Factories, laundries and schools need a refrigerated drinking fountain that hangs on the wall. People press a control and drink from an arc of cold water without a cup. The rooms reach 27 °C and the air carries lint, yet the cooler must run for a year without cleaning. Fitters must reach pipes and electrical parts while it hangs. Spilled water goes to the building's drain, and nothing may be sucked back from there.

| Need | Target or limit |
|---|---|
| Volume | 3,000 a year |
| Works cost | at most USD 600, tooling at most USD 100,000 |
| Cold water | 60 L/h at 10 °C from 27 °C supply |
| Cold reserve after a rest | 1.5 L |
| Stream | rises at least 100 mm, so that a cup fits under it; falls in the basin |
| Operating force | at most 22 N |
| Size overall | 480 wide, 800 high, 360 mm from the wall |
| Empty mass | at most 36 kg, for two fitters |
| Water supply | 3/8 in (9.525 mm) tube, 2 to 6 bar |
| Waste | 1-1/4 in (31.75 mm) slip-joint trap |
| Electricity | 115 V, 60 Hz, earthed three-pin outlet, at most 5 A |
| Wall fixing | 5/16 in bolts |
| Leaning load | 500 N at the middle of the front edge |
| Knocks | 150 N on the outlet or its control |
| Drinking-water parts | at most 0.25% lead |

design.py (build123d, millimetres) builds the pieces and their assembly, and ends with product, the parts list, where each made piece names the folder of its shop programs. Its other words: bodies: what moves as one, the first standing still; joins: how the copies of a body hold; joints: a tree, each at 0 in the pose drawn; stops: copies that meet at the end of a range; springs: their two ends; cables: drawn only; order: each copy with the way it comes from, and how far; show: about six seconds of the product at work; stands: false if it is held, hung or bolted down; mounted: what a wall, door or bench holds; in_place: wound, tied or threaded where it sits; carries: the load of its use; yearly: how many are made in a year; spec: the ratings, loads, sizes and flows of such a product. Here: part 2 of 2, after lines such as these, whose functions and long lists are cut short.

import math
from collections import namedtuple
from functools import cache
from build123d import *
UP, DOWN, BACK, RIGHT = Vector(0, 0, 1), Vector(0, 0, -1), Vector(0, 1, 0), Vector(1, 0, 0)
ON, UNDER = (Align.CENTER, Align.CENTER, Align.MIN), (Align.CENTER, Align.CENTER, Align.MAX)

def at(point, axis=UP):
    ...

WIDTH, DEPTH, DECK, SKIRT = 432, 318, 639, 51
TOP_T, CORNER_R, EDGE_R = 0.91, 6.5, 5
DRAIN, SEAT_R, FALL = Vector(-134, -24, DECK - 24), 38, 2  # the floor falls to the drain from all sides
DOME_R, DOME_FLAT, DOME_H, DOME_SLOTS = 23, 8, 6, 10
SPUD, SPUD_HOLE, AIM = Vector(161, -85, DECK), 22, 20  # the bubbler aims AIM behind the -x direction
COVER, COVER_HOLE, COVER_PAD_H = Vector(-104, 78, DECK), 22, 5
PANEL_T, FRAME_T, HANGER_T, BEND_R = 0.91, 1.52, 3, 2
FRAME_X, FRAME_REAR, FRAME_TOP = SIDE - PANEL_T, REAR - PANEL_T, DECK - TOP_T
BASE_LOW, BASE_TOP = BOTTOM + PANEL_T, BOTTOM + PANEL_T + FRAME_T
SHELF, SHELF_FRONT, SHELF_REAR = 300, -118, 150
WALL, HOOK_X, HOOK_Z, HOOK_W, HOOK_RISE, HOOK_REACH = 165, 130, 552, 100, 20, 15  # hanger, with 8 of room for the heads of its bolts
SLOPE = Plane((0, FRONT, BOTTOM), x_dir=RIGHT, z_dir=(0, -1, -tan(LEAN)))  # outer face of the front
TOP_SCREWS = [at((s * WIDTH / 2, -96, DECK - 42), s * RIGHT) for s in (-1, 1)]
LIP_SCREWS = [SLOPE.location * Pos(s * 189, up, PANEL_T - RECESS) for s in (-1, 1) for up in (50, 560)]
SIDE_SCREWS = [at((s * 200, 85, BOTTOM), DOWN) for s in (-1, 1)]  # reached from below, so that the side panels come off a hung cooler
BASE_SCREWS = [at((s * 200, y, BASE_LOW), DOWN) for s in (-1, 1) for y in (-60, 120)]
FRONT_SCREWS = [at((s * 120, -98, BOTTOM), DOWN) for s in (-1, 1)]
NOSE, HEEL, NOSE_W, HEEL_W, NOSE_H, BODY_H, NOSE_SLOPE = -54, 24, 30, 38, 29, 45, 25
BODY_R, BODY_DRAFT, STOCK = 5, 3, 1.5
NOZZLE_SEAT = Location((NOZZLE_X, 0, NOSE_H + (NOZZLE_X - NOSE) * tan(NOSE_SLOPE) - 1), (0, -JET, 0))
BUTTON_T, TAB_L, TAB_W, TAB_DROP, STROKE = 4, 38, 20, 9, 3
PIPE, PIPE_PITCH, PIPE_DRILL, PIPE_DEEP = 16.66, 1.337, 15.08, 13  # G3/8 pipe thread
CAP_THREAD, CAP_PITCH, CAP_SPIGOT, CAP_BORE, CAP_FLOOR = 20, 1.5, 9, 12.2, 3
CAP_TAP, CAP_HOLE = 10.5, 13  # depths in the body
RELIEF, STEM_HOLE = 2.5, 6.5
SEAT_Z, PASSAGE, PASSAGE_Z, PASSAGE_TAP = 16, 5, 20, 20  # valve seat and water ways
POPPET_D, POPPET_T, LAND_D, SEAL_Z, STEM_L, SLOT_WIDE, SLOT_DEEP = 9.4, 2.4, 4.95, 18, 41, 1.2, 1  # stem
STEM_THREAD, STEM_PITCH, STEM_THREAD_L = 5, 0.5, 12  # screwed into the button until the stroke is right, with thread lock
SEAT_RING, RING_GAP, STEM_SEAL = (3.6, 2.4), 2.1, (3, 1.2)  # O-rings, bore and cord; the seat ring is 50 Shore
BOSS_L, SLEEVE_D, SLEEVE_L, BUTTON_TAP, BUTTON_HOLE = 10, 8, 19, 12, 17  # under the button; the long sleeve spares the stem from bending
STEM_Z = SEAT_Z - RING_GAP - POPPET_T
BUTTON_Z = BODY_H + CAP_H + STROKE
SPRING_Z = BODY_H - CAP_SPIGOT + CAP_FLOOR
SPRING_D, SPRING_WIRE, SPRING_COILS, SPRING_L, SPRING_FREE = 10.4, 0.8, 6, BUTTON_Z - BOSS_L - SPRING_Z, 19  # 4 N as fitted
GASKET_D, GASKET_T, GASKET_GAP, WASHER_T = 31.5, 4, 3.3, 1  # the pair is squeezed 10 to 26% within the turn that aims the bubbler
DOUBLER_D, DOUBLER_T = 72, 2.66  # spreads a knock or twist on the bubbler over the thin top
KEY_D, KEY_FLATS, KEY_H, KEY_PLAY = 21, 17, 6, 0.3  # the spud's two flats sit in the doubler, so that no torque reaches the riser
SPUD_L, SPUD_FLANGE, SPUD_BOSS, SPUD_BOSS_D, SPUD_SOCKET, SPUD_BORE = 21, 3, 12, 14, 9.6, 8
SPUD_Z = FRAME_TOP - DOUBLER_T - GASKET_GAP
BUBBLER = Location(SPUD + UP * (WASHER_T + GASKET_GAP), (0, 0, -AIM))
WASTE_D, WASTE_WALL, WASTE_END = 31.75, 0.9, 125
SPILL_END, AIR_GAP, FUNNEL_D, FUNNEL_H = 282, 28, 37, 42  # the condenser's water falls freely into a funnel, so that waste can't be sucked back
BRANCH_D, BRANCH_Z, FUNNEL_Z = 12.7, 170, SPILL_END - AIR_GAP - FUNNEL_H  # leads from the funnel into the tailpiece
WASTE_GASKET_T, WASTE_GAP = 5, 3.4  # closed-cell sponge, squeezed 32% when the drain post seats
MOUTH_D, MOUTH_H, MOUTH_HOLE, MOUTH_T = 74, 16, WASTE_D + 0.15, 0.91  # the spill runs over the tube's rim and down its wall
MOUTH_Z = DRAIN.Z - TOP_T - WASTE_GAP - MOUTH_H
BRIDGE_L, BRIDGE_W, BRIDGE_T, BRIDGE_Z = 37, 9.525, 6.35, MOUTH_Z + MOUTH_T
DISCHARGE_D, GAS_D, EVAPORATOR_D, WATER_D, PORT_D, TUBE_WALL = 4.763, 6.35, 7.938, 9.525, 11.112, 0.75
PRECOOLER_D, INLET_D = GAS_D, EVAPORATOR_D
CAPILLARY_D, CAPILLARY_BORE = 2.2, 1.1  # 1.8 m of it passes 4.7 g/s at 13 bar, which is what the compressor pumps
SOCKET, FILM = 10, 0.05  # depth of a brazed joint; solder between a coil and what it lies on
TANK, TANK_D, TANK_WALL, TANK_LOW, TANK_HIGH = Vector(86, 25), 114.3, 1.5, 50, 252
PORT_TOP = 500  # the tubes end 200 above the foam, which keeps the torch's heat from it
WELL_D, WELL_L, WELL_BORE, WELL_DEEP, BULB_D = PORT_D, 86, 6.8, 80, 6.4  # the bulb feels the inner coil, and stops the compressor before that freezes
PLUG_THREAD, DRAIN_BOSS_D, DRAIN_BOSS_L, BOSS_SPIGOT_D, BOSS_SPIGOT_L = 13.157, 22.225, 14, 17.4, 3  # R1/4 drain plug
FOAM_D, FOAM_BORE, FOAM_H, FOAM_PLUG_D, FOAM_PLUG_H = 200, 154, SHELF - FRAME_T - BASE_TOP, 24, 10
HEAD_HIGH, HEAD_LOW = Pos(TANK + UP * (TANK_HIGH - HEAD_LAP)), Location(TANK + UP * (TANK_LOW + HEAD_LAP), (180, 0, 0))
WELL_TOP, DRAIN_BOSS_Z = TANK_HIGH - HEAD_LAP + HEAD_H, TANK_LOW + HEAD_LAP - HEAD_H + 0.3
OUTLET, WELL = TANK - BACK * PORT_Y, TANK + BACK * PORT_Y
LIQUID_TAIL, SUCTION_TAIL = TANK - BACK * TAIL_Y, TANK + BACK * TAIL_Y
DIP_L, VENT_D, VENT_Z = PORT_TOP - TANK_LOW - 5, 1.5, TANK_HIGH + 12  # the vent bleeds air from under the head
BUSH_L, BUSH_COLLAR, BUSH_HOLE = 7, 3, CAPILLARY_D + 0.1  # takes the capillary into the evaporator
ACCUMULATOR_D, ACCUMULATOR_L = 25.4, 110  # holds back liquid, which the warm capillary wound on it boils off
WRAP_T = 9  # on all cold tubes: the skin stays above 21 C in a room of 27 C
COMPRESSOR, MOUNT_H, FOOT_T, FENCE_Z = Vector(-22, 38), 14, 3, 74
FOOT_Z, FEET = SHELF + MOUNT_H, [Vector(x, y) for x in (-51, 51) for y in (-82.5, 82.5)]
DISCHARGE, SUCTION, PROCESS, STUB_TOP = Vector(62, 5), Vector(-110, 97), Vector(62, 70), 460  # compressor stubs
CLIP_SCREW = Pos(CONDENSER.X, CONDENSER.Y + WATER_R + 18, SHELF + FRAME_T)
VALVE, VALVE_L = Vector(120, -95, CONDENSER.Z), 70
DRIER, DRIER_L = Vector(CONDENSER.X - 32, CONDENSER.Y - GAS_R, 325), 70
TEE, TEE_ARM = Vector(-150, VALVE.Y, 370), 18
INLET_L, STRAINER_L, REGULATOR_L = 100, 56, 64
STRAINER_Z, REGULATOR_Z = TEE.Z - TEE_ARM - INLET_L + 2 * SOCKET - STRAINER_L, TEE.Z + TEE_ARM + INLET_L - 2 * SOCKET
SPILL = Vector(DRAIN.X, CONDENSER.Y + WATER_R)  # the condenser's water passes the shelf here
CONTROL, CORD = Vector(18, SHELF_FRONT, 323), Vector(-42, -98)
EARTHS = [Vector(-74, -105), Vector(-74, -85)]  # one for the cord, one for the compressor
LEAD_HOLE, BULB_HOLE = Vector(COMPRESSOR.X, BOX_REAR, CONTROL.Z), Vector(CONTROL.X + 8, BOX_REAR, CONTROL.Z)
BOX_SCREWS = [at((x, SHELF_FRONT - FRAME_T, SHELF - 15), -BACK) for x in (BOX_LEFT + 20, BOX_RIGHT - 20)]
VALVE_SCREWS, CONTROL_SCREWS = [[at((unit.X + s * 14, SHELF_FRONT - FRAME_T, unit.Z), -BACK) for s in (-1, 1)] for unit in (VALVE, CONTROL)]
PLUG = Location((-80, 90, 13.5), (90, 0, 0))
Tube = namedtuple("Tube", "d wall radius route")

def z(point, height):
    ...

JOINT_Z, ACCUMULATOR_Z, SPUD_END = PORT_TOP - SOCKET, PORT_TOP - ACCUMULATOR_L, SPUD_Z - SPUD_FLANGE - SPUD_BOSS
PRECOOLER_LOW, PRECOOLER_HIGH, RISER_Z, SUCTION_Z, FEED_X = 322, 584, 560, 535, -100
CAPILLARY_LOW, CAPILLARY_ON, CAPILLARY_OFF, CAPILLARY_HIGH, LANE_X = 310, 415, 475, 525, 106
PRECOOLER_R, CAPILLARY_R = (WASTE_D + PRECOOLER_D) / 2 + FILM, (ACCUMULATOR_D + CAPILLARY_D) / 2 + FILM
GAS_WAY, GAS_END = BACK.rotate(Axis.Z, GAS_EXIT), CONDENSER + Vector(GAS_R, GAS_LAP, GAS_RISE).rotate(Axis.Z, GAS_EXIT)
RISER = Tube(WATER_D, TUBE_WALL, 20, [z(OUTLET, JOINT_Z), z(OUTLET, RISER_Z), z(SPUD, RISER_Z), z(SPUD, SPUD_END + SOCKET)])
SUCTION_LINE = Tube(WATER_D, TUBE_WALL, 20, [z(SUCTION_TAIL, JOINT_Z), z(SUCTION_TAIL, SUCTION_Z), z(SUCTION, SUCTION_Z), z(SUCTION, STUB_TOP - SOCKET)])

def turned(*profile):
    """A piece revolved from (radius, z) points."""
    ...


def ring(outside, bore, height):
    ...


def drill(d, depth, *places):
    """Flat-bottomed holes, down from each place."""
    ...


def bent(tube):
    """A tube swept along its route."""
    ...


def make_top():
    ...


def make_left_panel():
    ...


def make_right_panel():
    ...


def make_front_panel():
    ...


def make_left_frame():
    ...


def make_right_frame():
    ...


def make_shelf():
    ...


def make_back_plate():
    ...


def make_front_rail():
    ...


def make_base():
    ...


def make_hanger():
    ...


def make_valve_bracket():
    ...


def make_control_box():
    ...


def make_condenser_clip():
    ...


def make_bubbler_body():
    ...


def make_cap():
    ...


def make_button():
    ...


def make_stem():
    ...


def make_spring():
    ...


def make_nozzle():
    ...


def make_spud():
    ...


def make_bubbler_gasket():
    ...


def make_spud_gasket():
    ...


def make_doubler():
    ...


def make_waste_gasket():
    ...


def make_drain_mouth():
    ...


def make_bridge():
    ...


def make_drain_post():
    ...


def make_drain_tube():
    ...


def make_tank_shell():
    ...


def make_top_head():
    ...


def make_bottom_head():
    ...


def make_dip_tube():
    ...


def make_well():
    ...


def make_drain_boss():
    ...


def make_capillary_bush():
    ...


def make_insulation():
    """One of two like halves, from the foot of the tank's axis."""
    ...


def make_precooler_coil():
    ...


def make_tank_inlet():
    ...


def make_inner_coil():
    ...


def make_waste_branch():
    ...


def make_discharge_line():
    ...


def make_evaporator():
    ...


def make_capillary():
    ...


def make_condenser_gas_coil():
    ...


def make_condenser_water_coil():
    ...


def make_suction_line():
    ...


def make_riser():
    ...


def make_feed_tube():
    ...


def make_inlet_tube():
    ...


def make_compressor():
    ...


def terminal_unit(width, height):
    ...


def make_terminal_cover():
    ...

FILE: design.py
def make_water_valve():
    with BuildPart() as valve:
        add(turned((0, -56), (16, -56), (16, -18), (18, -18), (18, 18), (20, 18), (20, 66), (14, 74), (3, 74), (3, 82), (0, 82)))  # spring below, bellows above
        with Locations((0, 0, -56)):  # setting spindle, 1/4 in square
            Box(6.35, 6.35, 10, align=UNDER)
        with Locations((0, (SHELF_FRONT - VALVE.Y + 19) / 2, 0)):
            Box(42, VALVE.Y - SHELF_FRONT + 19, 32)
        Cylinder(10, VALVE_L, rotation=(0, 90, 0))
        drill(WATER_D + 0.1, SOCKET, *[at(s * RIGHT * VALVE_L / 2, s * RIGHT) for s in (-1, 1)])
        drill(4, 9, *[at((x, SHELF_FRONT - VALVE.Y, 0), -BACK) for x in (-14, 14)])
    return valve.part


def make_cold_control():
    with BuildPart() as control:
        Box(44, 36, 30, align=UNDER)
        fillet(control.edges().filter_by(Axis.Z), 3)
        Cylinder(3, 8, align=ON)  # slotted setting spindle
        with Locations((0, 0, 8)):
            Box(6, 1, 3, mode=Mode.SUBTRACT)
        with Locations((-26, -8, -20), (-26, 8, -20)):  # 6.35 mm tabs
            Box(8, 6.35, 0.8)
        drill(4, 9, (-14, 0, 0), (14, 0, 0))
    return control.part


def make_drier():
    with BuildPart() as drier:
        add(turned((0, 0), (2.5, 0), (2.5, 10), (9.5, 18), (9.5, DRIER_L - 18), (4.2, DRIER_L - 10), (4.2, DRIER_L), (0, DRIER_L)))
        with Locations(at((0, -8, DRIER_L - 24), -BACK)):  # pressure tap for the water valve
            Cylinder(2, 10, align=ON)
        drill(GAS_D + 0.1, SOCKET, (0, 0, DRIER_L))
        drill(4.8, DRIER_L - SOCKET - 2, (0, 0, DRIER_L))
        drill(CAPILLARY_D + 0.1, SOCKET + 3, at((0, 0, 0), DOWN))
    return drier.part


def make_accumulator():
    r, high = ACCUMULATOR_D / 2, ACCUMULATOR_L
    with BuildPart() as accumulator:
        add(turned((0, 0), (5.5, 0), (5.5, 10), (r, 18), (r, high - 18), (6, high - 10), (6, high), (0, high)))
        drill(6, high, (0, 0, high))
        drill(WATER_D + 0.1, SOCKET, (0, 0, high))
        drill(EVAPORATOR_D + 0.1, SOCKET, at((0, 0, 0), DOWN))
    return accumulator.part


def make_tee():
    with BuildPart() as tee:
        ends = [at(way * TEE_ARM, way) for way in (UP, DOWN, RIGHT)]
        Cylinder(5.7, 2 * TEE_ARM)
        with Locations(ends[2]):
            Cylinder(5.6, TEE_ARM, align=UNDER)
        drill(WATER_D + 0.1, SOCKET, *ends)
        drill(8, 2 * TEE_ARM, ends[0])
        drill(7.5, TEE_ARM, ends[2])
    return tee.part


def make_regulator():
    low, high, bonnet = at((0, 0, 0), DOWN), Pos(0, 0, REGULATOR_L), at((0, 0, REGULATOR_L / 2), -BACK)
    with BuildPart() as regulator:
        Cylinder(6, REGULATOR_L, align=ON)
        for end, key in ((low, 16), (high, 13)):  # compression nuts
            with BuildSketch(end):
                RegularPolygon(key / 2, 6, major_radius=False)
            extrude(amount=-12)
        add(bonnet * turned((0, -11), (16, -11), (16, 14), (10, 18), (10, 32), (3, 32), (3, 38), (0, 38)))  # diaphragm, spring and setting screw
        with Locations(bonnet * Pos(0, 0, 38)):
            Box(6, 1, 3, mode=Mode.SUBTRACT)
        drill(4.8, REGULATOR_L, high)
        drill(WATER_D, SOCKET, low)
        drill(PRECOOLER_D, SOCKET, high)
    return regulator.part


def make_funnel():
    neck, mouth = BRANCH_D / 2 + 0.05, FUNNEL_D / 2
    return turned((neck, 0), (neck + 1, 0), (neck + 1, SOCKET + 1), (mouth, 22), (mouth, FUNNEL_H), (mouth - 1, FUNNEL_H), (mouth - 1, 22.5), (neck - 1, SOCKET + 1), (neck - 1, SOCKET), (neck, SOCKET))


def wrap(tube, start, end):
    """Foam round a bent tube, between two heights on its first and last leg."""
    return bent(Tube(tube.d + 2 * WRAP_T, WRAP_T, tube.radius, [z(tube.route[0], start), *tube.route[1:-1], z(tube.route[-1], end)]))


def make_riser_wrap():
    sleeve = wrap(RISER, SHELF, SPUD_END)
    with BuildPart() as foam:
        add(sleeve)
        drill(PORT_D, PORT_TOP - SHELF, z(OUTLET, PORT_TOP))  # over the dip tube
    return foam.part

def make_accumulator_wrap():
    tail, bore, low = EVAPORATOR_D / 2, CAPILLARY_R + CAPILLARY_D / 2, ACCUMULATOR_Z - WRAP_T
    with BuildPart() as foam:
        add(turned((tail, SHELF), (18, SHELF), (18, low), (bore + WRAP_T, low), (bore + WRAP_T, PORT_TOP), (6, PORT_TOP), (6, PORT_TOP - WRAP_T), (bore, PORT_TOP - WRAP_T),
                   (bore, ACCUMULATOR_Z), (tail, ACCUMULATOR_Z)))
        drill(CAPILLARY_D + 1, 30, at((30, CAPILLARY_R, CAPILLARY_ON), RIGHT), at((30, -CAPILLARY_R, CAPILLARY_OFF), RIGHT))  # the capillary's two ends
    return foam.part


def make_strainer():
    r, high = WATER_D / 2 + 0.05, STRAINER_L
    with BuildPart() as strainer:
        add(turned((0, 0), (7, 0), (7, 10), (11, 14), (11, high - 14), (7, high - 10), (7, high), (0, high)))
        with BuildSketch(Plane((0, 0, high / 2), z_dir=-BACK)):
            Circle(9)
        extrude(amount=16)
        with BuildSketch(Plane((0, -16, high / 2), z_dir=-BACK)):  # the screen comes out with this cap
            RegularPolygon(7, 6, major_radius=False)
        extrude(amount=6)
        drill(8, high, (0, 0, high))
        drill(2 * r, SOCKET, at((0, 0, high)), at((0, 0, 0), DOWN))
    return strainer.part


def make_hole_cover():
    r = COVER_HOLE / 2
    with BuildPart() as cover:
        add(turned((0, 1.6), (r - 2, 0.9), (r - 0.45, 0), (r - 0.45, -TOP_T - 0.2), (r, -2.2), (r - 1.6, -6), (r - 1.2, -6), (r + 0.4, -2.2), (r - 0.05, -TOP_T - 0.1),
                   (r - 0.05, 0), (r + 2.2, 0), (r + 1.4, 1), (r - 2, 1.5), (0, 2.1)))
        with PolarLocations(r, 8):  # between the prongs
            Box(6, 4.5, 7, align=UNDER, mode=Mode.SUBTRACT)
    return cover.part


def make_strain_relief():
    with BuildPart() as bush:
        add(turned((4, -10.8), (6.1, -10.8), (7.5, -FRAME_T - 0.1), (6.9, -FRAME_T - 0.1), (6.9, 0), (4, 0)))
        Box(16, 12.4, 24, mode=Mode.INTERSECT)
        add(ring(17, 8, 7.2))
    return bush.part

def make_plug():
    with BuildPart() as plug:  # NEMA 5-15P
        with BuildSketch():
            RectangleRounded(26, 27, 8)
        with BuildSketch(Plane.XY.offset(26)):
            RectangleRounded(15, 13, 5)
        loft()
        Cylinder(5.5, 46, align=ON)
        with Locations((-6.35, 5.2), (6.35, 5.2)):
            Box(1.52, 6.35, 17.5, align=UNDER)
        with Locations((0, -6.7)):
            Cylinder(2.38, 20.6, align=UNDER)
    return plug.part


def make_ring_terminal():
    with BuildPart() as terminal:
        add(ring(8, 4.3, 0.75))
        with Locations((6, 0)):
            Box(6, 2.8, 0.75, align=ON)
        with Locations(at((7, 0, 1.7), RIGHT)):
            add(ring(3.3, 1.8, 10))
    return terminal.part


def grommet(hole, bore, outside):
    r, groove, t = outside / 2, hole / 2, FRAME_T
    return turned((bore / 2, 2), (r - 1, 2), (r, 0), (groove, 0), (groove, -t), (r, -t), (r - 1, -t - 2), (bore / 2, -t - 2))


def pan_screw(d, length, head, point):
    with BuildPart() as screw:
        add(turned((0, -length), (0.4 if point > 1 else d / 2 - point, -length), (d / 2, point - length), (d / 2, 0), (4, 0), (4, head - 1.5), (2.6, head), (0, head)))
        with Locations((0, 0, head)):  # cross recess
            Box(4.2, 1, 4, mode=Mode.SUBTRACT)
            Box(1, 4.2, 4, mode=Mode.SUBTRACT)
    return screw.part


def socket_screw(d, length, key):
    with BuildPart() as screw:
        Cylinder(d / 2, length, align=UNDER)
        chamfer(screw.edges().group_by(Axis.Z)[0], 0.6)
        with BuildSketch():
            RegularPolygon(key / 2, 6, major_radius=False)
        extrude(amount=-4.5, mode=Mode.SUBTRACT)
    return screw.part


def make_lock_nut():
    with BuildPart() as nut:
        with BuildSketch():
            RegularPolygon(5, 6, major_radius=False)
        extrude(amount=5.2)
        Cylinder(4.5, 7, align=ON)
        drill(6, 7, (0, 0, 7))
    return nut.part


def o_ring(bore, cord):
    with BuildPart() as seal:
        Torus((bore + cord) / 2, cord / 2)
    return seal.part


TERMINALS = Plane(z(COMPRESSOR - BACK * 92, FOOT_Z + FENCE_Z), x_dir=RIGHT, z_dir=-BACK).location
CONTROL_FACE = Plane(CONTROL, x_dir=RIGHT, z_dir=-BACK).location
MOUNTS = [z(COMPRESSOR + foot, SHELF) for foot in FEET]

if __name__ == "__main__":
    sheet_screw, machine_screw = pan_screw(4.2, 9.5, 3.5, 3.4), pan_screw(4, 8, 3.1, 0.5)
    foam, inlet_tube, small_grommet = make_insulation(), make_inlet_tube(), grommet(14, 10, 18)
    tail_wrap = ring(EVAPORATOR_D + 2 * WRAP_T, EVAPORATOR_D, PORT_TOP + BUSH_COLLAR - SHELF)
    sleeve, earth_terminal, lock_washer = ring(8, 6.3, MOUNT_H + 8), make_ring_terminal(), ring(8, 4.3, 0.5)
    earth_nut = turned((2, -0.9), (2.7, -0.9), (2.7, 0), (3.95, 0), (3.95, 2), (2, 2))
    mount = turned((4, 0), (13, 0), (13, MOUNT_H), (8, MOUNT_H), (8, MOUNT_H + FOOT_T), (10, MOUNT_H + FOOT_T), (8, MOUNT_H + 8), (4, MOUNT_H + 8))
    stud, washer, nut, band = turned((0, 0), (3, 0), (3, 34.4), (2.4, 35), (0, 35)), ring(18, 6.4, 1.6), make_lock_nut(), ring(FOAM_D + 1.2, FOAM_D, 12)
    assembly = Compound(children=[
        Location() * make_top(),  # Top-1
        Pos(z(SPUD, FRAME_TOP - DOUBLER_T)) * make_doubler(),  # Doubler-1
        Pos(COVER + UP * COVER_PAD_H) * make_hole_cover(),  # Hole cover-1
        Location() * make_left_panel(),  # Left panel-1
        Location() * make_right_panel(),  # Right panel-1
        Location() * make_front_panel(),  # Front panel-1
        Location() * make_left_frame(),  # Left frame-1
        Location() * make_right_frame(),  # Right frame-1
        Location() * make_shelf(),  # Shelf-1
        Location() * make_back_plate(),  # Back plate-1
        Location() * make_front_rail(),  # Front rail-1
        Location() * make_valve_bracket(),  # Valve bracket-1
        Location() * make_base(),  # Base-1
        Location() * make_hanger(),  # Hanger-1
        *[place * sheet_screw for place in TOP_SCREWS],  # Top screw
        *[place * sheet_screw for place in LIP_SCREWS + SIDE_SCREWS + FRONT_SCREWS],  # Panel screw
        *[place * sheet_screw for place in BASE_SCREWS + [CLIP_SCREW] + BOX_SCREWS],  # Frame screw
        BUBBLER * make_bubbler_body(),  # Bubbler body-1
        BUBBLER * Pos(0, 0, BODY_H) * make_cap(),  # Cap-1
        BUBBLER * Pos(0, 0, BUTTON_Z) * make_button(),  # Button-1
        BUBBLER * Pos(0, 0, STEM_Z) * make_stem(),  # Stem-1
        BUBBLER * Pos(0, 0, SPRING_Z) * make_spring(),  # Spring-1
        BUBBLER * Pos(0, 0, SEAT_Z - RING_GAP / 2) * o_ring(*SEAT_RING),  # Seat ring-1
        BUBBLER * Pos(0, 0, STEM_Z + SEAL_Z) * o_ring(*STEM_SEAL),  # Stem seal-1
        BUBBLER * NOZZLE_SEAT * make_nozzle(),  # Nozzle-1
        BUBBLER * at((NOSE + 2, 0, PASSAGE_Z), -RIGHT) * socket_screw(6, 12, 3),  # Stream screw-1
        Pos(z(SPUD, SPUD_Z)) * make_spud(),  # Spud-1
        Pos(z(SPUD, SPUD_Z - (GASKET_T - GASKET_GAP) / 2)) * make_spud_gasket(),  # Spud gasket-1
        Pos(z(SPUD, DECK + WASHER_T - (GASKET_T - GASKET_GAP) / 2)) * make_bubbler_gasket(),  # Bubbler gasket-1
        Pos(SPUD) * ring(32, 17, WASHER_T),  # Friction washer-1
        Pos(DRAIN + UP * DOME_H) * pan_screw(4, 25, 3.1, 0.5),  # Drain screw-1
        Pos(z(DRAIN, MOUTH_Z + MOUTH_H - (WASTE_GASKET_T - WASTE_GAP) / 2)) * make_waste_gasket(),  # Waste gasket-1
        Pos(z(DRAIN, MOUTH_Z)) * make_drain_mouth(),  # Drain mouth-1
        Pos(z(DRAIN, BRIDGE_Z)) * make_bridge(),  # Bridge-1
        Pos(z(DRAIN, BRIDGE_Z + BRIDGE_T)) * make_drain_post(),  # Drain post-1
        Pos(z(DRAIN, WASTE_END)) * make_drain_tube(),  # Drain tube-1
        Location() * make_waste_branch(),  # Waste branch-1
        Pos(z(SPILL, FUNNEL_Z)) * make_funnel(),  # Air gap funnel-1
        Location() * make_precooler_coil(),  # Precooler coil-1
        Pos(z(DRAIN, PRECOOLER_LOW + 6)) * ring(2 * PRECOOLER_R + PRECOOLER_D + 18, 2 * PRECOOLER_R + PRECOOLER_D, PRECOOLER_HIGH - PRECOOLER_LOW - 12),  # Precooler wrap-1
        Pos(z(TANK, TANK_LOW)) * make_tank_shell(),  # Tank shell-1
        HEAD_HIGH * make_top_head(),  # Top head-1
        HEAD_LOW * make_bottom_head(),  # Bottom head-1
        Location() * make_tank_inlet(),  # Tank inlet-1
        Location() * make_inner_coil(),  # Inner coil-1
        Pos(z(OUTLET, PORT_TOP - DIP_L)) * make_dip_tube(),  # Dip tube-1
        Pos(z(WELL, WELL_TOP)) * make_well(),  # Well-1
        Pos(z(TANK, DRAIN_BOSS_Z)) * make_drain_boss(),  # Drain boss-1
        at(z(TANK, DRAIN_BOSS_Z - DRAIN_BOSS_L), DOWN) * socket_screw(PLUG_THREAD, 10, 7),  # Drain plug-1
        Pos(z(TANK, DRAIN_BOSS_Z - DRAIN_BOSS_L)) * Cylinder(FOAM_PLUG_D / 2, FOAM_PLUG_H, align=UNDER),  # Foam plug-1
        Location() * make_evaporator(),  # Evaporator-1
        *[Location(z(TANK, BASE_TOP), (0, 0, turn)) * foam for turn in (0, 180)],  # Insulation
        *[Pos(z(TANK, height)) * band for height in (60, 230)],  # Strap
        Location() * make_riser(),  # Riser-1
        Location() * make_riser_wrap(),  # Riser wrap-1
        *[Pos(z(place, SHELF)) * tail_wrap for place in (LIQUID_TAIL, TANK)],  # Tail wrap
        Pos(SUCTION_TAIL) * make_accumulator_wrap(),  # Accumulator wrap-1
        Location() * wrap(SUCTION_LINE, PORT_TOP, STUB_TOP),  # Suction wrap-1
        Pos(z(COMPRESSOR, FOOT_Z)) * make_compressor(),  # Compressor-1
        TERMINALS * Pos(-13, 0) * terminal_unit(28, 30),  # Start relay-1
        TERMINALS * Pos(16, 0) * terminal_unit(20, 22),  # Overload protector-1
        TERMINALS * make_terminal_cover(),  # Terminal cover-1
        *[Pos(place - UP * FRAME_T) * stud for place in MOUNTS],  # Stud
        *[Pos(place) * mount for place in MOUNTS],  # Compressor grommet
        *[Pos(place) * sleeve for place in MOUNTS],  # Mount sleeve
        *[Pos(place + UP * (MOUNT_H + 8)) * washer for place in MOUNTS],  # Washer
        *[Pos(place + UP * (MOUNT_H + 9.6)) * nut for place in MOUNTS],  # Lock nut
        Location() * make_discharge_line(),  # Discharge line-1
        Location() * make_condenser_gas_coil(),  # Condenser gas coil-1
        Location() * make_condenser_water_coil(),  # Condenser water coil-1
        Location() * make_condenser_clip(),  # Condenser clip-1
        Pos(DRIER) * make_drier(),  # Drier-1
        Location() * make_capillary(),  # Capillary-1
        Pos(z(LIQUID_TAIL, PORT_TOP)) * make_capillary_bush(),  # Capillary bush-1
        Pos(z(SUCTION_TAIL, ACCUMULATOR_Z)) * make_accumulator(),  # Accumulator-1
        Location() * make_suction_line(),  # Suction line-1
        Pos(VALVE) * make_water_valve(),  # Water valve-1
        Location() * make_feed_tube(),  # Feed tube-1
        Pos(TEE) * make_tee(),  # Tee-1
        *[Pos(z(TEE, low)) * inlet_tube for low in (STRAINER_Z + STRAINER_L - SOCKET, STRAINER_Z + SOCKET - INLET_L, TEE.Z + TEE_ARM - SOCKET)],  # Inlet tube
        Pos(z(TEE, REGULATOR_Z)) * make_regulator(),  # Flow regulator-1
        Pos(z(TEE, STRAINER_Z)) * make_strainer(),  # Inlet strainer-1
        *[Pos(z(place, SHELF)) * small_grommet for place in (TEE, SPILL, WELL)],  # Tube grommet
        Pos(z(DRAIN, SHELF)) * grommet(40, 32, 48),  # Drain grommet-1
        Location() * make_control_box(),  # Control box-1
        *[at(place, BACK) * small_grommet for place in (LEAD_HOLE, BULB_HOLE)],  # Box grommet
        CONTROL_FACE * make_cold_control(),  # Cold control-1
        Pos(z(WELL, WELL_TOP - WELL_DEEP)) * turned((0, 0), (BULB_D / 2, 0), (BULB_D / 2, 45), (0.75, 48), (0, 48)),  # Control bulb-1
        *[place * machine_screw for place in VALVE_SCREWS + CONTROL_SCREWS],  # Bracket screw
        at(z(CORD, SHELF - FRAME_T), DOWN) * make_strain_relief(),  # Strain relief-1
        PLUG * make_plug(),  # Mains plug-1
        *[at(z(place, SHELF - FRAME_T), DOWN) * earth_nut for place in EARTHS],  # Earth nut
        *[Pos(z(place, SHELF)) * earth_terminal for place in EARTHS],  # Earth terminal
        *[Pos(z(place, SHELF + 0.75)) * lock_washer for place in EARTHS],  # Lock washer
        *[Pos(z(place, SHELF + 1.25)) * machine_screw for place in EARTHS],  # Earth screw
    ])


def made(folder, material, finish, **more):
    return {"folder": folder, "material": material, "finish": finish, **more}


def bought(name, material, finish, grams, **more):
    return {"bought": name, "material": material, "finish": finish, "grams": grams, **more}


def thread(male, d, pitch, start, end):
    return {"male": male, "d": d, "pitch": pitch, "from": start, "to": end}


def copies(name, *numbers):
    return [f"{name}-{n}" for n in numbers or (1,)]


def put(names, way, travel=60):
    return {"put": [names] if isinstance(names, str) else names, "from": way, "travel": travel}


def lead(d, finish, *through):
    return {"d": d, "finish": finish, "through": [["cabinet", point, way] for point, way in through]}


def on(place, *point):
    return (place * Pos(*point)).position


STAINLESS, GALVANISED, PAINT = "stainless steel 304", "galvanised steel DX51D", "#b9b7b0 paint"
BRASS, FREE_BRASS, BRONZE = "brass C260", "brass C360", "phosphor bronze"  # leaded C360 only where no water comes
UNIT = "hermetic compressor 1/5 hp, 7.6 cm3, high back pressure, R-134a 115 V 60 Hz 4.5 A with start relay and overload protector"
THERMOSTAT = "cold control, capillary thermostat 5-13 C, 125 V 16 A, bulb 6.4 x 45"
CORD_END, OUT_OF_NOSE, JET_WAY = z(CORD, SHELF + 10), on(BUBBLER, -1, 0, 0) - on(BUBBLER, 0, 0, 0), (BUBBLER * NOZZLE_SEAT).z_axis.direction
FRAME_PARTS = ["Shelf-1", "Back plate-1", "Front rail-1"]
WRAPS = [("Precooler wrap-1", "Precooler coil-1"), ("Riser wrap-1", "Riser-1"), ("Tail wrap-1", "Evaporator-1"), ("Tail wrap-2", "Tank inlet-1"),
         ("Accumulator wrap-1", "Accumulator-1"), ("Suction wrap-1", "Suction line-1")]

product = {
    "name": "wall-hung refrigerated water cooler",
    "yearly": 3000,
    "pieces": {
        "Top": made("top", STAINLESS, "stainless steel"),
        **{name: made(name.lower().replace(" ", "_"), "steel DC01", PAINT) for name in ("Left panel", "Right panel", "Front panel")},  # bare under the screw heads, which earth them
        **{name: made(name.lower().replace(" ", "_"), GALVANISED, "zinc steel") for name in ("Left frame", "Right frame", "Shelf", "Back plate", "Front rail", "Valve bracket", "Control box", "Base", "Hanger")},
        **{name: made(name.lower().replace(" ", "_"), "copper", "copper") for name in (
            "Drain mouth", "Drain tube", "Precooler coil", "Tank inlet", "Inner coil", "Dip tube", "Evaporator", "Riser", "Condenser gas coil", "Condenser water coil", "Capillary", "Suction line",
            "Feed tube", "Inlet tube", "Discharge line", "Waste branch", "Tank shell", "Top head", "Bottom head", "Well")},
        "Doubler": made("doubler", STAINLESS, "stainless steel"),
        "Bubbler body": made("bubbler_body", BRONZE, "chrome", threads=[
            thread(False, PIPE, PIPE_PITCH, (0, 0, 0), (0, 0, PIPE_DEEP)), thread(False, CAP_THREAD, CAP_PITCH, (0, 0, BODY_H), (0, 0, BODY_H - CAP_TAP))]),
        "Cap": made("cap", FREE_BRASS, "chrome", threads=[thread(True, CAP_THREAD, CAP_PITCH, (0, 0, -CAP_SPIGOT), (0, 0, -RELIEF))]),  # with thread lock, and silicone grease in its bore

        "Button": made("button", "zinc", "chrome", threads=[thread(False, STEM_THREAD, STEM_PITCH, (0, 0, -SLEEVE_L), (0, 0, BUTTON_TAP - SLEEVE_L))]),
        "Stem": made("stem", STAINLESS, "stainless steel", threads=[thread(True, STEM_THREAD, STEM_PITCH, (0, 0, STEM_L), (0, 0, STEM_L - STEM_THREAD_L))]),
        "Spring": made("spring", STAINLESS, "stainless steel"),
        "Nozzle": made("nozzle", BRASS, "chrome"),
        "Spud": made("spud", BRASS, "brass", threads=[thread(True, PIPE, PIPE_PITCH, (0, 0, SPUD_L), (0, 0, KEY_H + RELIEF))]),  # a locking pipe sealant holds the bubbler's aim
        "Bubbler gasket": made("bubbler_gasket", "rubber EPDM", "black rubber"),
        "Spud gasket": made("spud_gasket", "rubber EPDM", "black rubber"),
        "Waste gasket": made("waste_gasket", "foam", "black rubber"),  # closed-cell EPDM sponge
        "Bridge": made("bridge", BRASS, "brass"),
        "Drain post": made("drain_post", BRASS, "brass"),
        "Drain boss": made("drain_boss", BRASS, "brass"),
        "Capillary bush": made("capillary_bush", BRASS, "brass"),
        "Condenser clip": made("condenser_clip", BRASS, "brass"),
        "Insulation": made("insulation", "foam", "white plastic"),  # expanded polystyrene
        **{name: {"bought": "TAPPING 4.2x9.5", "finish": "stainless steel"} for name in ("Top screw", "Panel screw", "Frame screw")},
        "Drain screw": {"bought": "ISO7045 M4x25", "material": STAINLESS, "finish": "stainless steel"},
        "Stream screw": {"bought": "ISO4026 M6x12", "material": STAINLESS, "finish": "stainless steel"},  # with a sealing patch; its tip trims the jet
        "Bracket screw": {"bought": "ISO7045 M4x8"},  # with thread lock
        "Earth screw": {"bought": "ISO7045 M4x8"},
        "Earth nut": {"bought": "CLINCH M4"},
        "Stud": {"bought": "STUD M6x35"},
        "Lock nut": {"bought": "ISO7040 M6"},
        "Seat ring": {"bought": "ORING 3.6x2.4", "material": "rubber EPDM"},
        "Stem seal": {"bought": "ORING 3x1.2", "material": "rubber EPDM"},
        "Washer": bought("large washer ISO7093 M6, 18 x 1.6", "mild steel S235", "zinc steel", 2.8),

        "Friction washer": bought("fibre washer 17 x 32 x 1", "phenolic laminate", "dark grey plastic", 0.8),
        "Hole cover": bought("stainless snap-in plug button for a 22 mm hole", "stainless spring steel 301", "stainless steel", 4, flexible=True),
        # set to 0.7 bar whatever the supply; the stream screw trims the flow to 1.8 L/min, a jet of 1.5 m/s that rises 105
        # its bypass lets the shut-in water of a warming tank back into the supply
        "Flow regulator": bought("adjustable spring and diaphragm water pressure regulator 0.3-1.5 bar with built-in thermal expansion bypass, rated 10 bar, lead-free, 3/8 x 1/4 in compression ends",
                                 BRONZE, "brass", 140),
        "Drain plug": bought("taper screw plug DIN906 R1/4, stainless", STAINLESS, "stainless steel", 9, threads=[thread(True, PLUG_THREAD, PIPE_PITCH, (0, 0, 0), (0, 0, -10))]),
        "Strap": bought("polypropylene strapping band 12 x 0.6", "PP", "black plastic", 4, flexible=True),
        **{name: bought("foam insulating tape 50 x 3, three layers", "foam", "black rubber", grams) for name, grams in (
            ("Precooler wrap", 12), ("Riser wrap", 9), ("Tail wrap", 4), ("Accumulator wrap", 8), ("Suction wrap", 6))},
        "Foam plug": bought("closed-cell foam plug 24 x 10", "foam", "black rubber", 0.2),
        "Compressor": bought(UNIT, "mild steel S235", "black paint", 9000),
        "Start relay": bought(UNIT, "bakelite", "black plastic", 45),
        "Overload protector": bought(UNIT, "bakelite", "black plastic", 15),
        "Terminal cover": bought(UNIT, "PA6 V0", "black plastic", 22),
        "Compressor grommet": bought("rubber compressor mounting grommet 26 x 22", "rubber NR", "black rubber", 9),
        "Mount sleeve": bought("steel sleeve for a compressor grommet, 8 x 6.3 x 22", "mild steel S235", "zinc steel", 3.3),
        "Lock washer": bought("toothed lock washer DIN6797 A4.3, 8 x 0.5", "spring steel", "zinc steel", 0.1),
        **{name: bought("rubber grommet for a 14 mm hole, 14 x 10, 1.5 mm panel", "rubber", "black rubber", 1.1) for name in ("Tube grommet", "Box grommet")},
        "Drain grommet": bought("rubber grommet for a 40 mm hole, 40 x 32, 1.5 mm panel", "rubber", "black rubber", 6),
        "Drier": bought("copper filter drier 19 x 70, 1/4 in to capillary, with pressure tap", "copper", "copper", 40),
        "Accumulator": bought("spun copper suction accumulator 25.4 x 110 with standpipe, 5/16 to 3/8 in", "copper", "copper", 55),
        "Water valve": bought("pressure-actuated condenser water valve, lead-free, 3/8 in solder ends, with sensing tube", BRONZE, "brass", 900,
                              threads=[thread(False, 4, 0.7, (x, SHELF_FRONT - VALVE.Y, 0), (x, SHELF_FRONT - VALVE.Y + 9, 0)) for x in (-14, 14)]),
        "Tee": bought("copper solder tee 3/8 in", "copper", "copper", 16),
        "Air gap funnel": bought("copper solder reducer 1-3/8 x 1/2 in", "copper", "copper", 30),
        "Inlet strainer": bought("T-type water strainer with screw cap, lead-free, 3/8 in solder ends", BRONZE, "brass", 70),
        "Cold control": bought(THERMOSTAT, "mild steel S235", "zinc steel", 80, threads=[thread(False, 4, 0.7, (x, 0, 0), (x, 0, -9)) for x in (-14, 14)]),
        "Control bulb": bought(THERMOSTAT, "copper", "copper", 9),
        "Strain relief": bought("snap-in nylon cord grip for an 8 mm cord, 14 mm hole with flats, 1.5 mm panel", "PA6", "black plastic", 2.1),
        "Mains plug": bought("moulded three-pin mains plug, 125 V 10 A, on SJT 18/3 cord", "PVC", "black plastic", 20),
        "Earth terminal": bought("crimp ring terminal M4, 0.5-1.5 mm2", "copper", "tin", 0.6),
    },
    "bodies": {"cabinet": ["Shelf-1"], "button": ["Button-1", "Stem-1", "Seat ring-1", "Stem seal-1"]},
    "joins": [
        *[[part, side, "weld"] for part in FRAME_PARTS for side in ("Left frame-1", "Right frame-1")],  # spot welds, as on the bracket
        ["Valve bracket-1", "Shelf-1", "weld"],
        *[[f"{a}-1", f"{b}-1", "braze"] for a, b in (  # in one pass through the furnace
            ("Inner coil", "Tank shell"), ("Top head", "Tank shell"), ("Bottom head", "Tank shell"), ("Tank inlet", "Top head"), ("Dip tube", "Top head"), ("Well", "Top head"),
            ("Tank inlet", "Inner coil"), ("Dip tube", "Inner coil"), ("Well", "Inner coil"))],
        *[[f"{a}-1", f"{b}-1", "solder"] for a, b in (  # drain and refrigerant joints are silver-brazed by torch; the coils' flanks and the water lines take lead-free soft solder
            ("Drain boss", "Bottom head"), ("Evaporator", "Tank shell"), ("Capillary bush", "Evaporator"), ("Capillary", "Capillary bush"), ("Drier", "Capillary"),
            ("Condenser gas coil", "Drier"), ("Discharge line", "Condenser gas coil"), ("Discharge line", "Compressor"), ("Accumulator", "Evaporator"), ("Capillary", "Accumulator"),
            ("Suction line", "Accumulator"), ("Suction line", "Compressor"), ("Condenser gas coil", "Condenser water coil"), ("Condenser clip", "Condenser water coil"),
            ("Water valve", "Condenser water coil"), ("Feed tube", "Water valve"), ("Tee", "Feed tube"), ("Inlet tube", "Tee"), ("Inlet strainer", "Inlet tube"),
            ("Precooler coil", "Tank inlet"), ("Precooler coil", "Drain tube"), ("Drain mouth", "Drain tube"), ("Bridge", "Drain mouth"), ("Drain post", "Bridge"),
            ("Waste branch", "Drain tube"), ("Air gap funnel", "Waste branch"), ("Riser", "Dip tube"), ("Spud", "Riser"))],
        ["Inlet tube-2", "Inlet strainer-1", "solder"], ["Inlet tube-3", "Tee-1", "solder"],
        ["Flow regulator-1", "Inlet tube-3", "crimp"], ["Flow regulator-1", "Precooler coil-1", "crimp"],  # by the ferrules of its compression ends
        *[[part, "Shelf-1", "press"] for part in copies("Stud", 1, 2, 3, 4) + copies("Earth nut", 1, 2)],
        ["Nozzle-1", "Bubbler body-1", "press"], ["Foam plug-1", "Base-1", "press"],
        ["Hole cover-1", "Top-1", "snap"], ["Strain relief-1", "Shelf-1", "snap"],
        *[[strap, half, "tie"] for strap in copies("Strap", 1, 2) for half in copies("Insulation", 1, 2)],  # drawn tight and heat-sealed
        *[[foam, tube, "glue"] for foam, tube in WRAPS],  # self-adhesive tape
        ["Doubler-1", "Top-1", "glue"],
        ["Control bulb-1", "Well-1", "glue"],  # bedded in heat-conducting mastic that stays soft and also stops the hole over the well
        ["Back plate-1", "Hanger-1", "rests"],
    ],
    "joints": [{"name": "press", "type": "slide", "on": "cabinet", "moves": "button", "at": on(BUBBLER, 0, 0, BUTTON_Z), "axis": DOWN, "range": [0, STROKE]}],
    "stops": [{"joint": "press", "at": 0, "between": ["Seat ring-1", "Bubbler body-1"]}, {"joint": "press", "at": STROKE, "between": ["Button-1", "Cap-1"]}],
    "springs": [{"copy": "Spring-1", "from": ["cabinet", on(BUBBLER, 0, 0, SPRING_Z)], "to": ["button", on(BUBBLER, 0, 0, SPRING_Z + SPRING_L)]}],
    "cables": [
        lead(7.8, "black rubber", (on(PLUG, 0, 0, 46), -BACK), (z(CORD, SHELF - 30), UP), (CORD_END, UP)),  # 1.8 m long; its cores end in insulated receptacles
        lead(2.2, "black plastic", (CORD_END, UP), (on(CONTROL_FACE, -30, -8, -20), RIGHT)),  # live, to the cold control
        lead(2.2, "black plastic", (on(CONTROL_FACE, -30, 8, -20), -RIGHT), (LEAD_HOLE + (2.5, 0, 1), BACK), (on(TERMINALS, 16, -36, 12), UP), (on(TERMINALS, 16, -19, 12), UP)),  # on to the overload
        lead(2.2, "white plastic", (CORD_END, UP), (LEAD_HOLE + (-1, 0, 2.5), BACK), (on(TERMINALS, -13, -36, 12), UP), (on(TERMINALS, -13, -23, 12), UP)),  # neutral, to the relay
        lead(2.2, "green plastic", (CORD_END, UP), (z(CORD, SHELF + 18) + (-6, -7), -RIGHT), (z(EARTHS[0], SHELF + 1.7) + RIGHT * 17, -RIGHT)),  # earth
        lead(2.2, "green plastic", (z(EARTHS[1], SHELF + 1.7) + RIGHT * 17, RIGHT), (LEAD_HOLE + (-1.5, 0, -2), BACK), (on(TERMINALS, -22, -30, -8), UP)),  # earth of the compressor's shell
        lead(1.5, "copper", (on(CONTROL_FACE, 8, 0, -30), BACK), (BULB_HOLE, BACK), (z(OUTLET, CONTROL.Z) - RIGHT * 24, BACK), (z(WELL, SHELF + 10), DOWN),
             (z(WELL, WELL_TOP - WELL_DEEP + 48), DOWN)),  # the control's sealed sensing tube, which carries no current
        lead(2.4, "copper", (VALVE + UP * 82, UP), (VALVE + (26, 45, 45), DOWN), (DRIER + (0, -18, DRIER_L - 24), BACK)),  # the water valve's sensing tube, brazed to the drier's tap
    ],
    "order": [
        {"put": ["Left frame-1"]},
        put(FRAME_PARTS, RIGHT), put("Right frame-1", RIGHT), put("Valve bracket-1", -BACK),
        put(copies("Stud", 1, 2, 3, 4) + copies("Earth nut", 1, 2), DOWN),
        {"group": "tank", "steps": [
            {"group": "vessel", "steps": [
                {"put": ["Inner coil-1"]}, {"put": ["Tank inlet-1"], "path": [-BACK * 5, DOWN * 450]}, put("Tank shell-1", DOWN, 220),
                put("Bottom head-1", DOWN), put("Top head-1", UP, 270), put(["Dip tube-1", "Well-1"], UP, 450)]},
            {"put": ["@vessel"]}, put("Drain boss-1", DOWN), put("Evaporator-1", UP, 450), put(["Capillary bush-1", "Accumulator-1"], UP, 120), put("Drain plug-1", DOWN),
            # leak-tested and cold before the foam goes on
            put("Insulation-1", RIGHT, 100), put("Insulation-2", -RIGHT, 100), {"put": copies("Strap", 1, 2), "in_place": "wound"}]},
        put(copies("Tube grommet", 1, 2, 3) + ["Drain grommet-1"], UP),
        put("@tank", DOWN, 520), put("Base-1", DOWN), put(copies("Frame screw", 1, 2, 3, 4), DOWN), put("Foam plug-1", DOWN),
        {"group": "compressor", "steps": [{"put": ["Compressor-1", "Start relay-1", "Overload protector-1", "Terminal cover-1"]}, put(copies("Compressor grommet", 1, 2, 3, 4), DOWN),
                                          put(copies("Mount sleeve", 1, 2, 3, 4), DOWN)]},
        put("@compressor", UP, 340), put(copies("Washer", 1, 2, 3, 4), UP, 20), put(copies("Lock nut", 1, 2, 3, 4), UP, 20),
        put("Capillary-1", UP, 340), put("Drier-1", UP, 340),
        {"group": "condenser", "steps": [{"put": ["Condenser water coil-1"]}, put("Condenser gas coil-1", DOWN, 180), put("Discharge line-1", GAS_WAY, 15)]},
        put("@condenser", UP, 370), put("Suction line-1", UP, 300),
        {"put": ["Condenser clip-1"], "path": [BACK * 10, UP * 350]}, put("Frame screw-5", UP, 20),
        {"put": ["Water valve-1"], "path": [-RIGHT * 15, UP * 300]}, put(copies("Bracket screw", 1, 2), -BACK, 20),
        {"put": ["Feed tube-1"], "path": [-RIGHT * 15, UP * 320]}, {"put": ["Tee-1"], "path": [-RIGHT * 15, UP * 320]},
        {"group": "inlet", "steps": [{"put": ["Inlet strainer-1"]}, put("Inlet tube-1", UP), put("Inlet tube-2", DOWN)]},
        {"put": ["@inlet"], "path": [DOWN * 92, -BACK * 80]}, put("Inlet tube-3", UP, 270), {"put": ["Flow regulator-1"], "path": [UP * 15, RIGHT * 20, -BACK * 90]},
        {"group": "precooler", "steps": [{"put": ["Drain mouth-1"]}, put("Drain tube-1", DOWN), put("Bridge-1", UP), put("Drain post-1", UP), put("Precooler coil-1", DOWN, 480)]},
        put("@precooler", UP, 520),
        {"group": "branch", "steps": [{"put": ["Waste branch-1"]}, put("Air gap funnel-1", UP)]},
        put("@branch", BACK, 190),
        {"group": "riser", "steps": [{"put": ["Riser-1"]}, put("Spud-1", UP)]},
        put("@riser", UP, 300),
        # the circuit is now leak-tested, evacuated, charged with about 110 g and sealed at the compressor's process stub; no torch follows
        *[{"put": [foam], "in_place": "wound"} for foam, _ in WRAPS],
        put("Strain relief-1", DOWN, 20), put("Mains plug-1", DOWN), *[put(copies(name, 1, 2), UP, 20) for name in ("Earth terminal", "Lock washer", "Earth screw")],
        {"group": "control", "steps": [{"put": ["Control box-1"]}, put(copies("Box grommet", 1, 2), BACK, 20),
                                       {"put": ["Cold control-1"], "path": [BACK * 10, DOWN * 70]}, put(copies("Bracket screw", 3, 4), -BACK, 20)]},
        {"put": ["@control"], "path": [UP * 11, -BACK * 90]}, put(copies("Frame screw", 6, 7), -BACK, 20), put("Control bulb-1", UP, 150),
        {"put": ["Left panel-1"], "path": [DOWN * 5, -RIGHT * 60]}, {"put": ["Right panel-1"], "path": [DOWN * 5, RIGHT * 60]},
        put(copies("Panel screw", 1, 2, 3, 4), SLOPE.z_dir), put(copies("Panel screw", 5, 6), DOWN),
        {"group": "top", "steps": [{"put": ["Top-1"]}, put("Doubler-1", DOWN)]},
        put(["Spud gasket-1", "Waste gasket-1"], UP), put("@top", UP, 80), put("Top screw-1", -RIGHT), put("Top screw-2", RIGHT), put("Drain screw-1", UP),
        put("Friction washer-1", UP), put("Bubbler gasket-1", UP),
        {"group": "bubbler", "steps": [
            {"put": ["Bubbler body-1"]}, put("Nozzle-1", JET_WAY), put("Stream screw-1", OUT_OF_NOSE),
            {"group": "stem", "steps": [{"put": ["Stem-1"]}, put("Seat ring-1", UP), put("Stem seal-1", UP)]},
            put("@stem", DOWN, 70), put("Cap-1", UP), put("Spring-1", UP), put("Button-1", UP)]},
        put("@bubbler", UP), put("Hole cover-1", UP),
        {"put": ["Front panel-1"], "path": [-SLOPE.y_dir * 50, -BACK * 60]}, put(copies("Panel screw", 7, 8), DOWN),
        {"put": ["Hanger-1"], "path": [DOWN * (HOOK_RISE + 2), BACK * 40]},
    ],
    "show": [{"move": {"press": STROKE}, "seconds": 1}, {"move": {"press": STROKE}, "seconds": 1.5}, {"move": {"press": 0}, "seconds": 1},
             {"move": {"press": STROKE}, "seconds": 1.5}, {"move": {"press": 0}, "seconds": 1}],
    "carries": [{"on": ["Top-1"], "newtons": 500}],
    "stands": False,
    "mounted": ["Hanger-1", "Base-1"],
    "spec": {
        "size": [WIDTH, None, None], "volts": 115, "watts": 400,
        "loads": [{"in": "Tank shell-1", "bar": 7}, {"on": "Bubbler body-1", "newtons": 150, "way": BACK, "at": on(BUBBLER, 0, -HEEL_W / 2, BODY_H - BODY_R)},
                  {"on": "Button-1", "newtons": 150, "way": DOWN, "at": on(BUBBLER, TAB_L - 8, 0, BUTTON_Z)}],
        "mates": [["Spud-1", "G3/8"]],
        "flows": [
            {"of": "water", "bar": 7, "in": z(TEE, STRAINER_Z + SOCKET - INLET_L + 3), "out": on(BUBBLER * NOZZLE_SEAT, 0, 0, 2), "open": {"press": STROKE}, "shut": {"press": 0}, "bore": 3},
            {"of": "water", "bar": 0, "in": z(DRAIN + BACK * 10, MOUTH_Z + MOUTH_H), "out": z(DRAIN, WASTE_END + 3), "bore": 6},
            {"of": "water", "bar": 0, "in": z(SPILL, FUNNEL_Z + FUNNEL_H - 3), "out": z(DRAIN, WASTE_END + 3), "bore": 10}],
    },
}
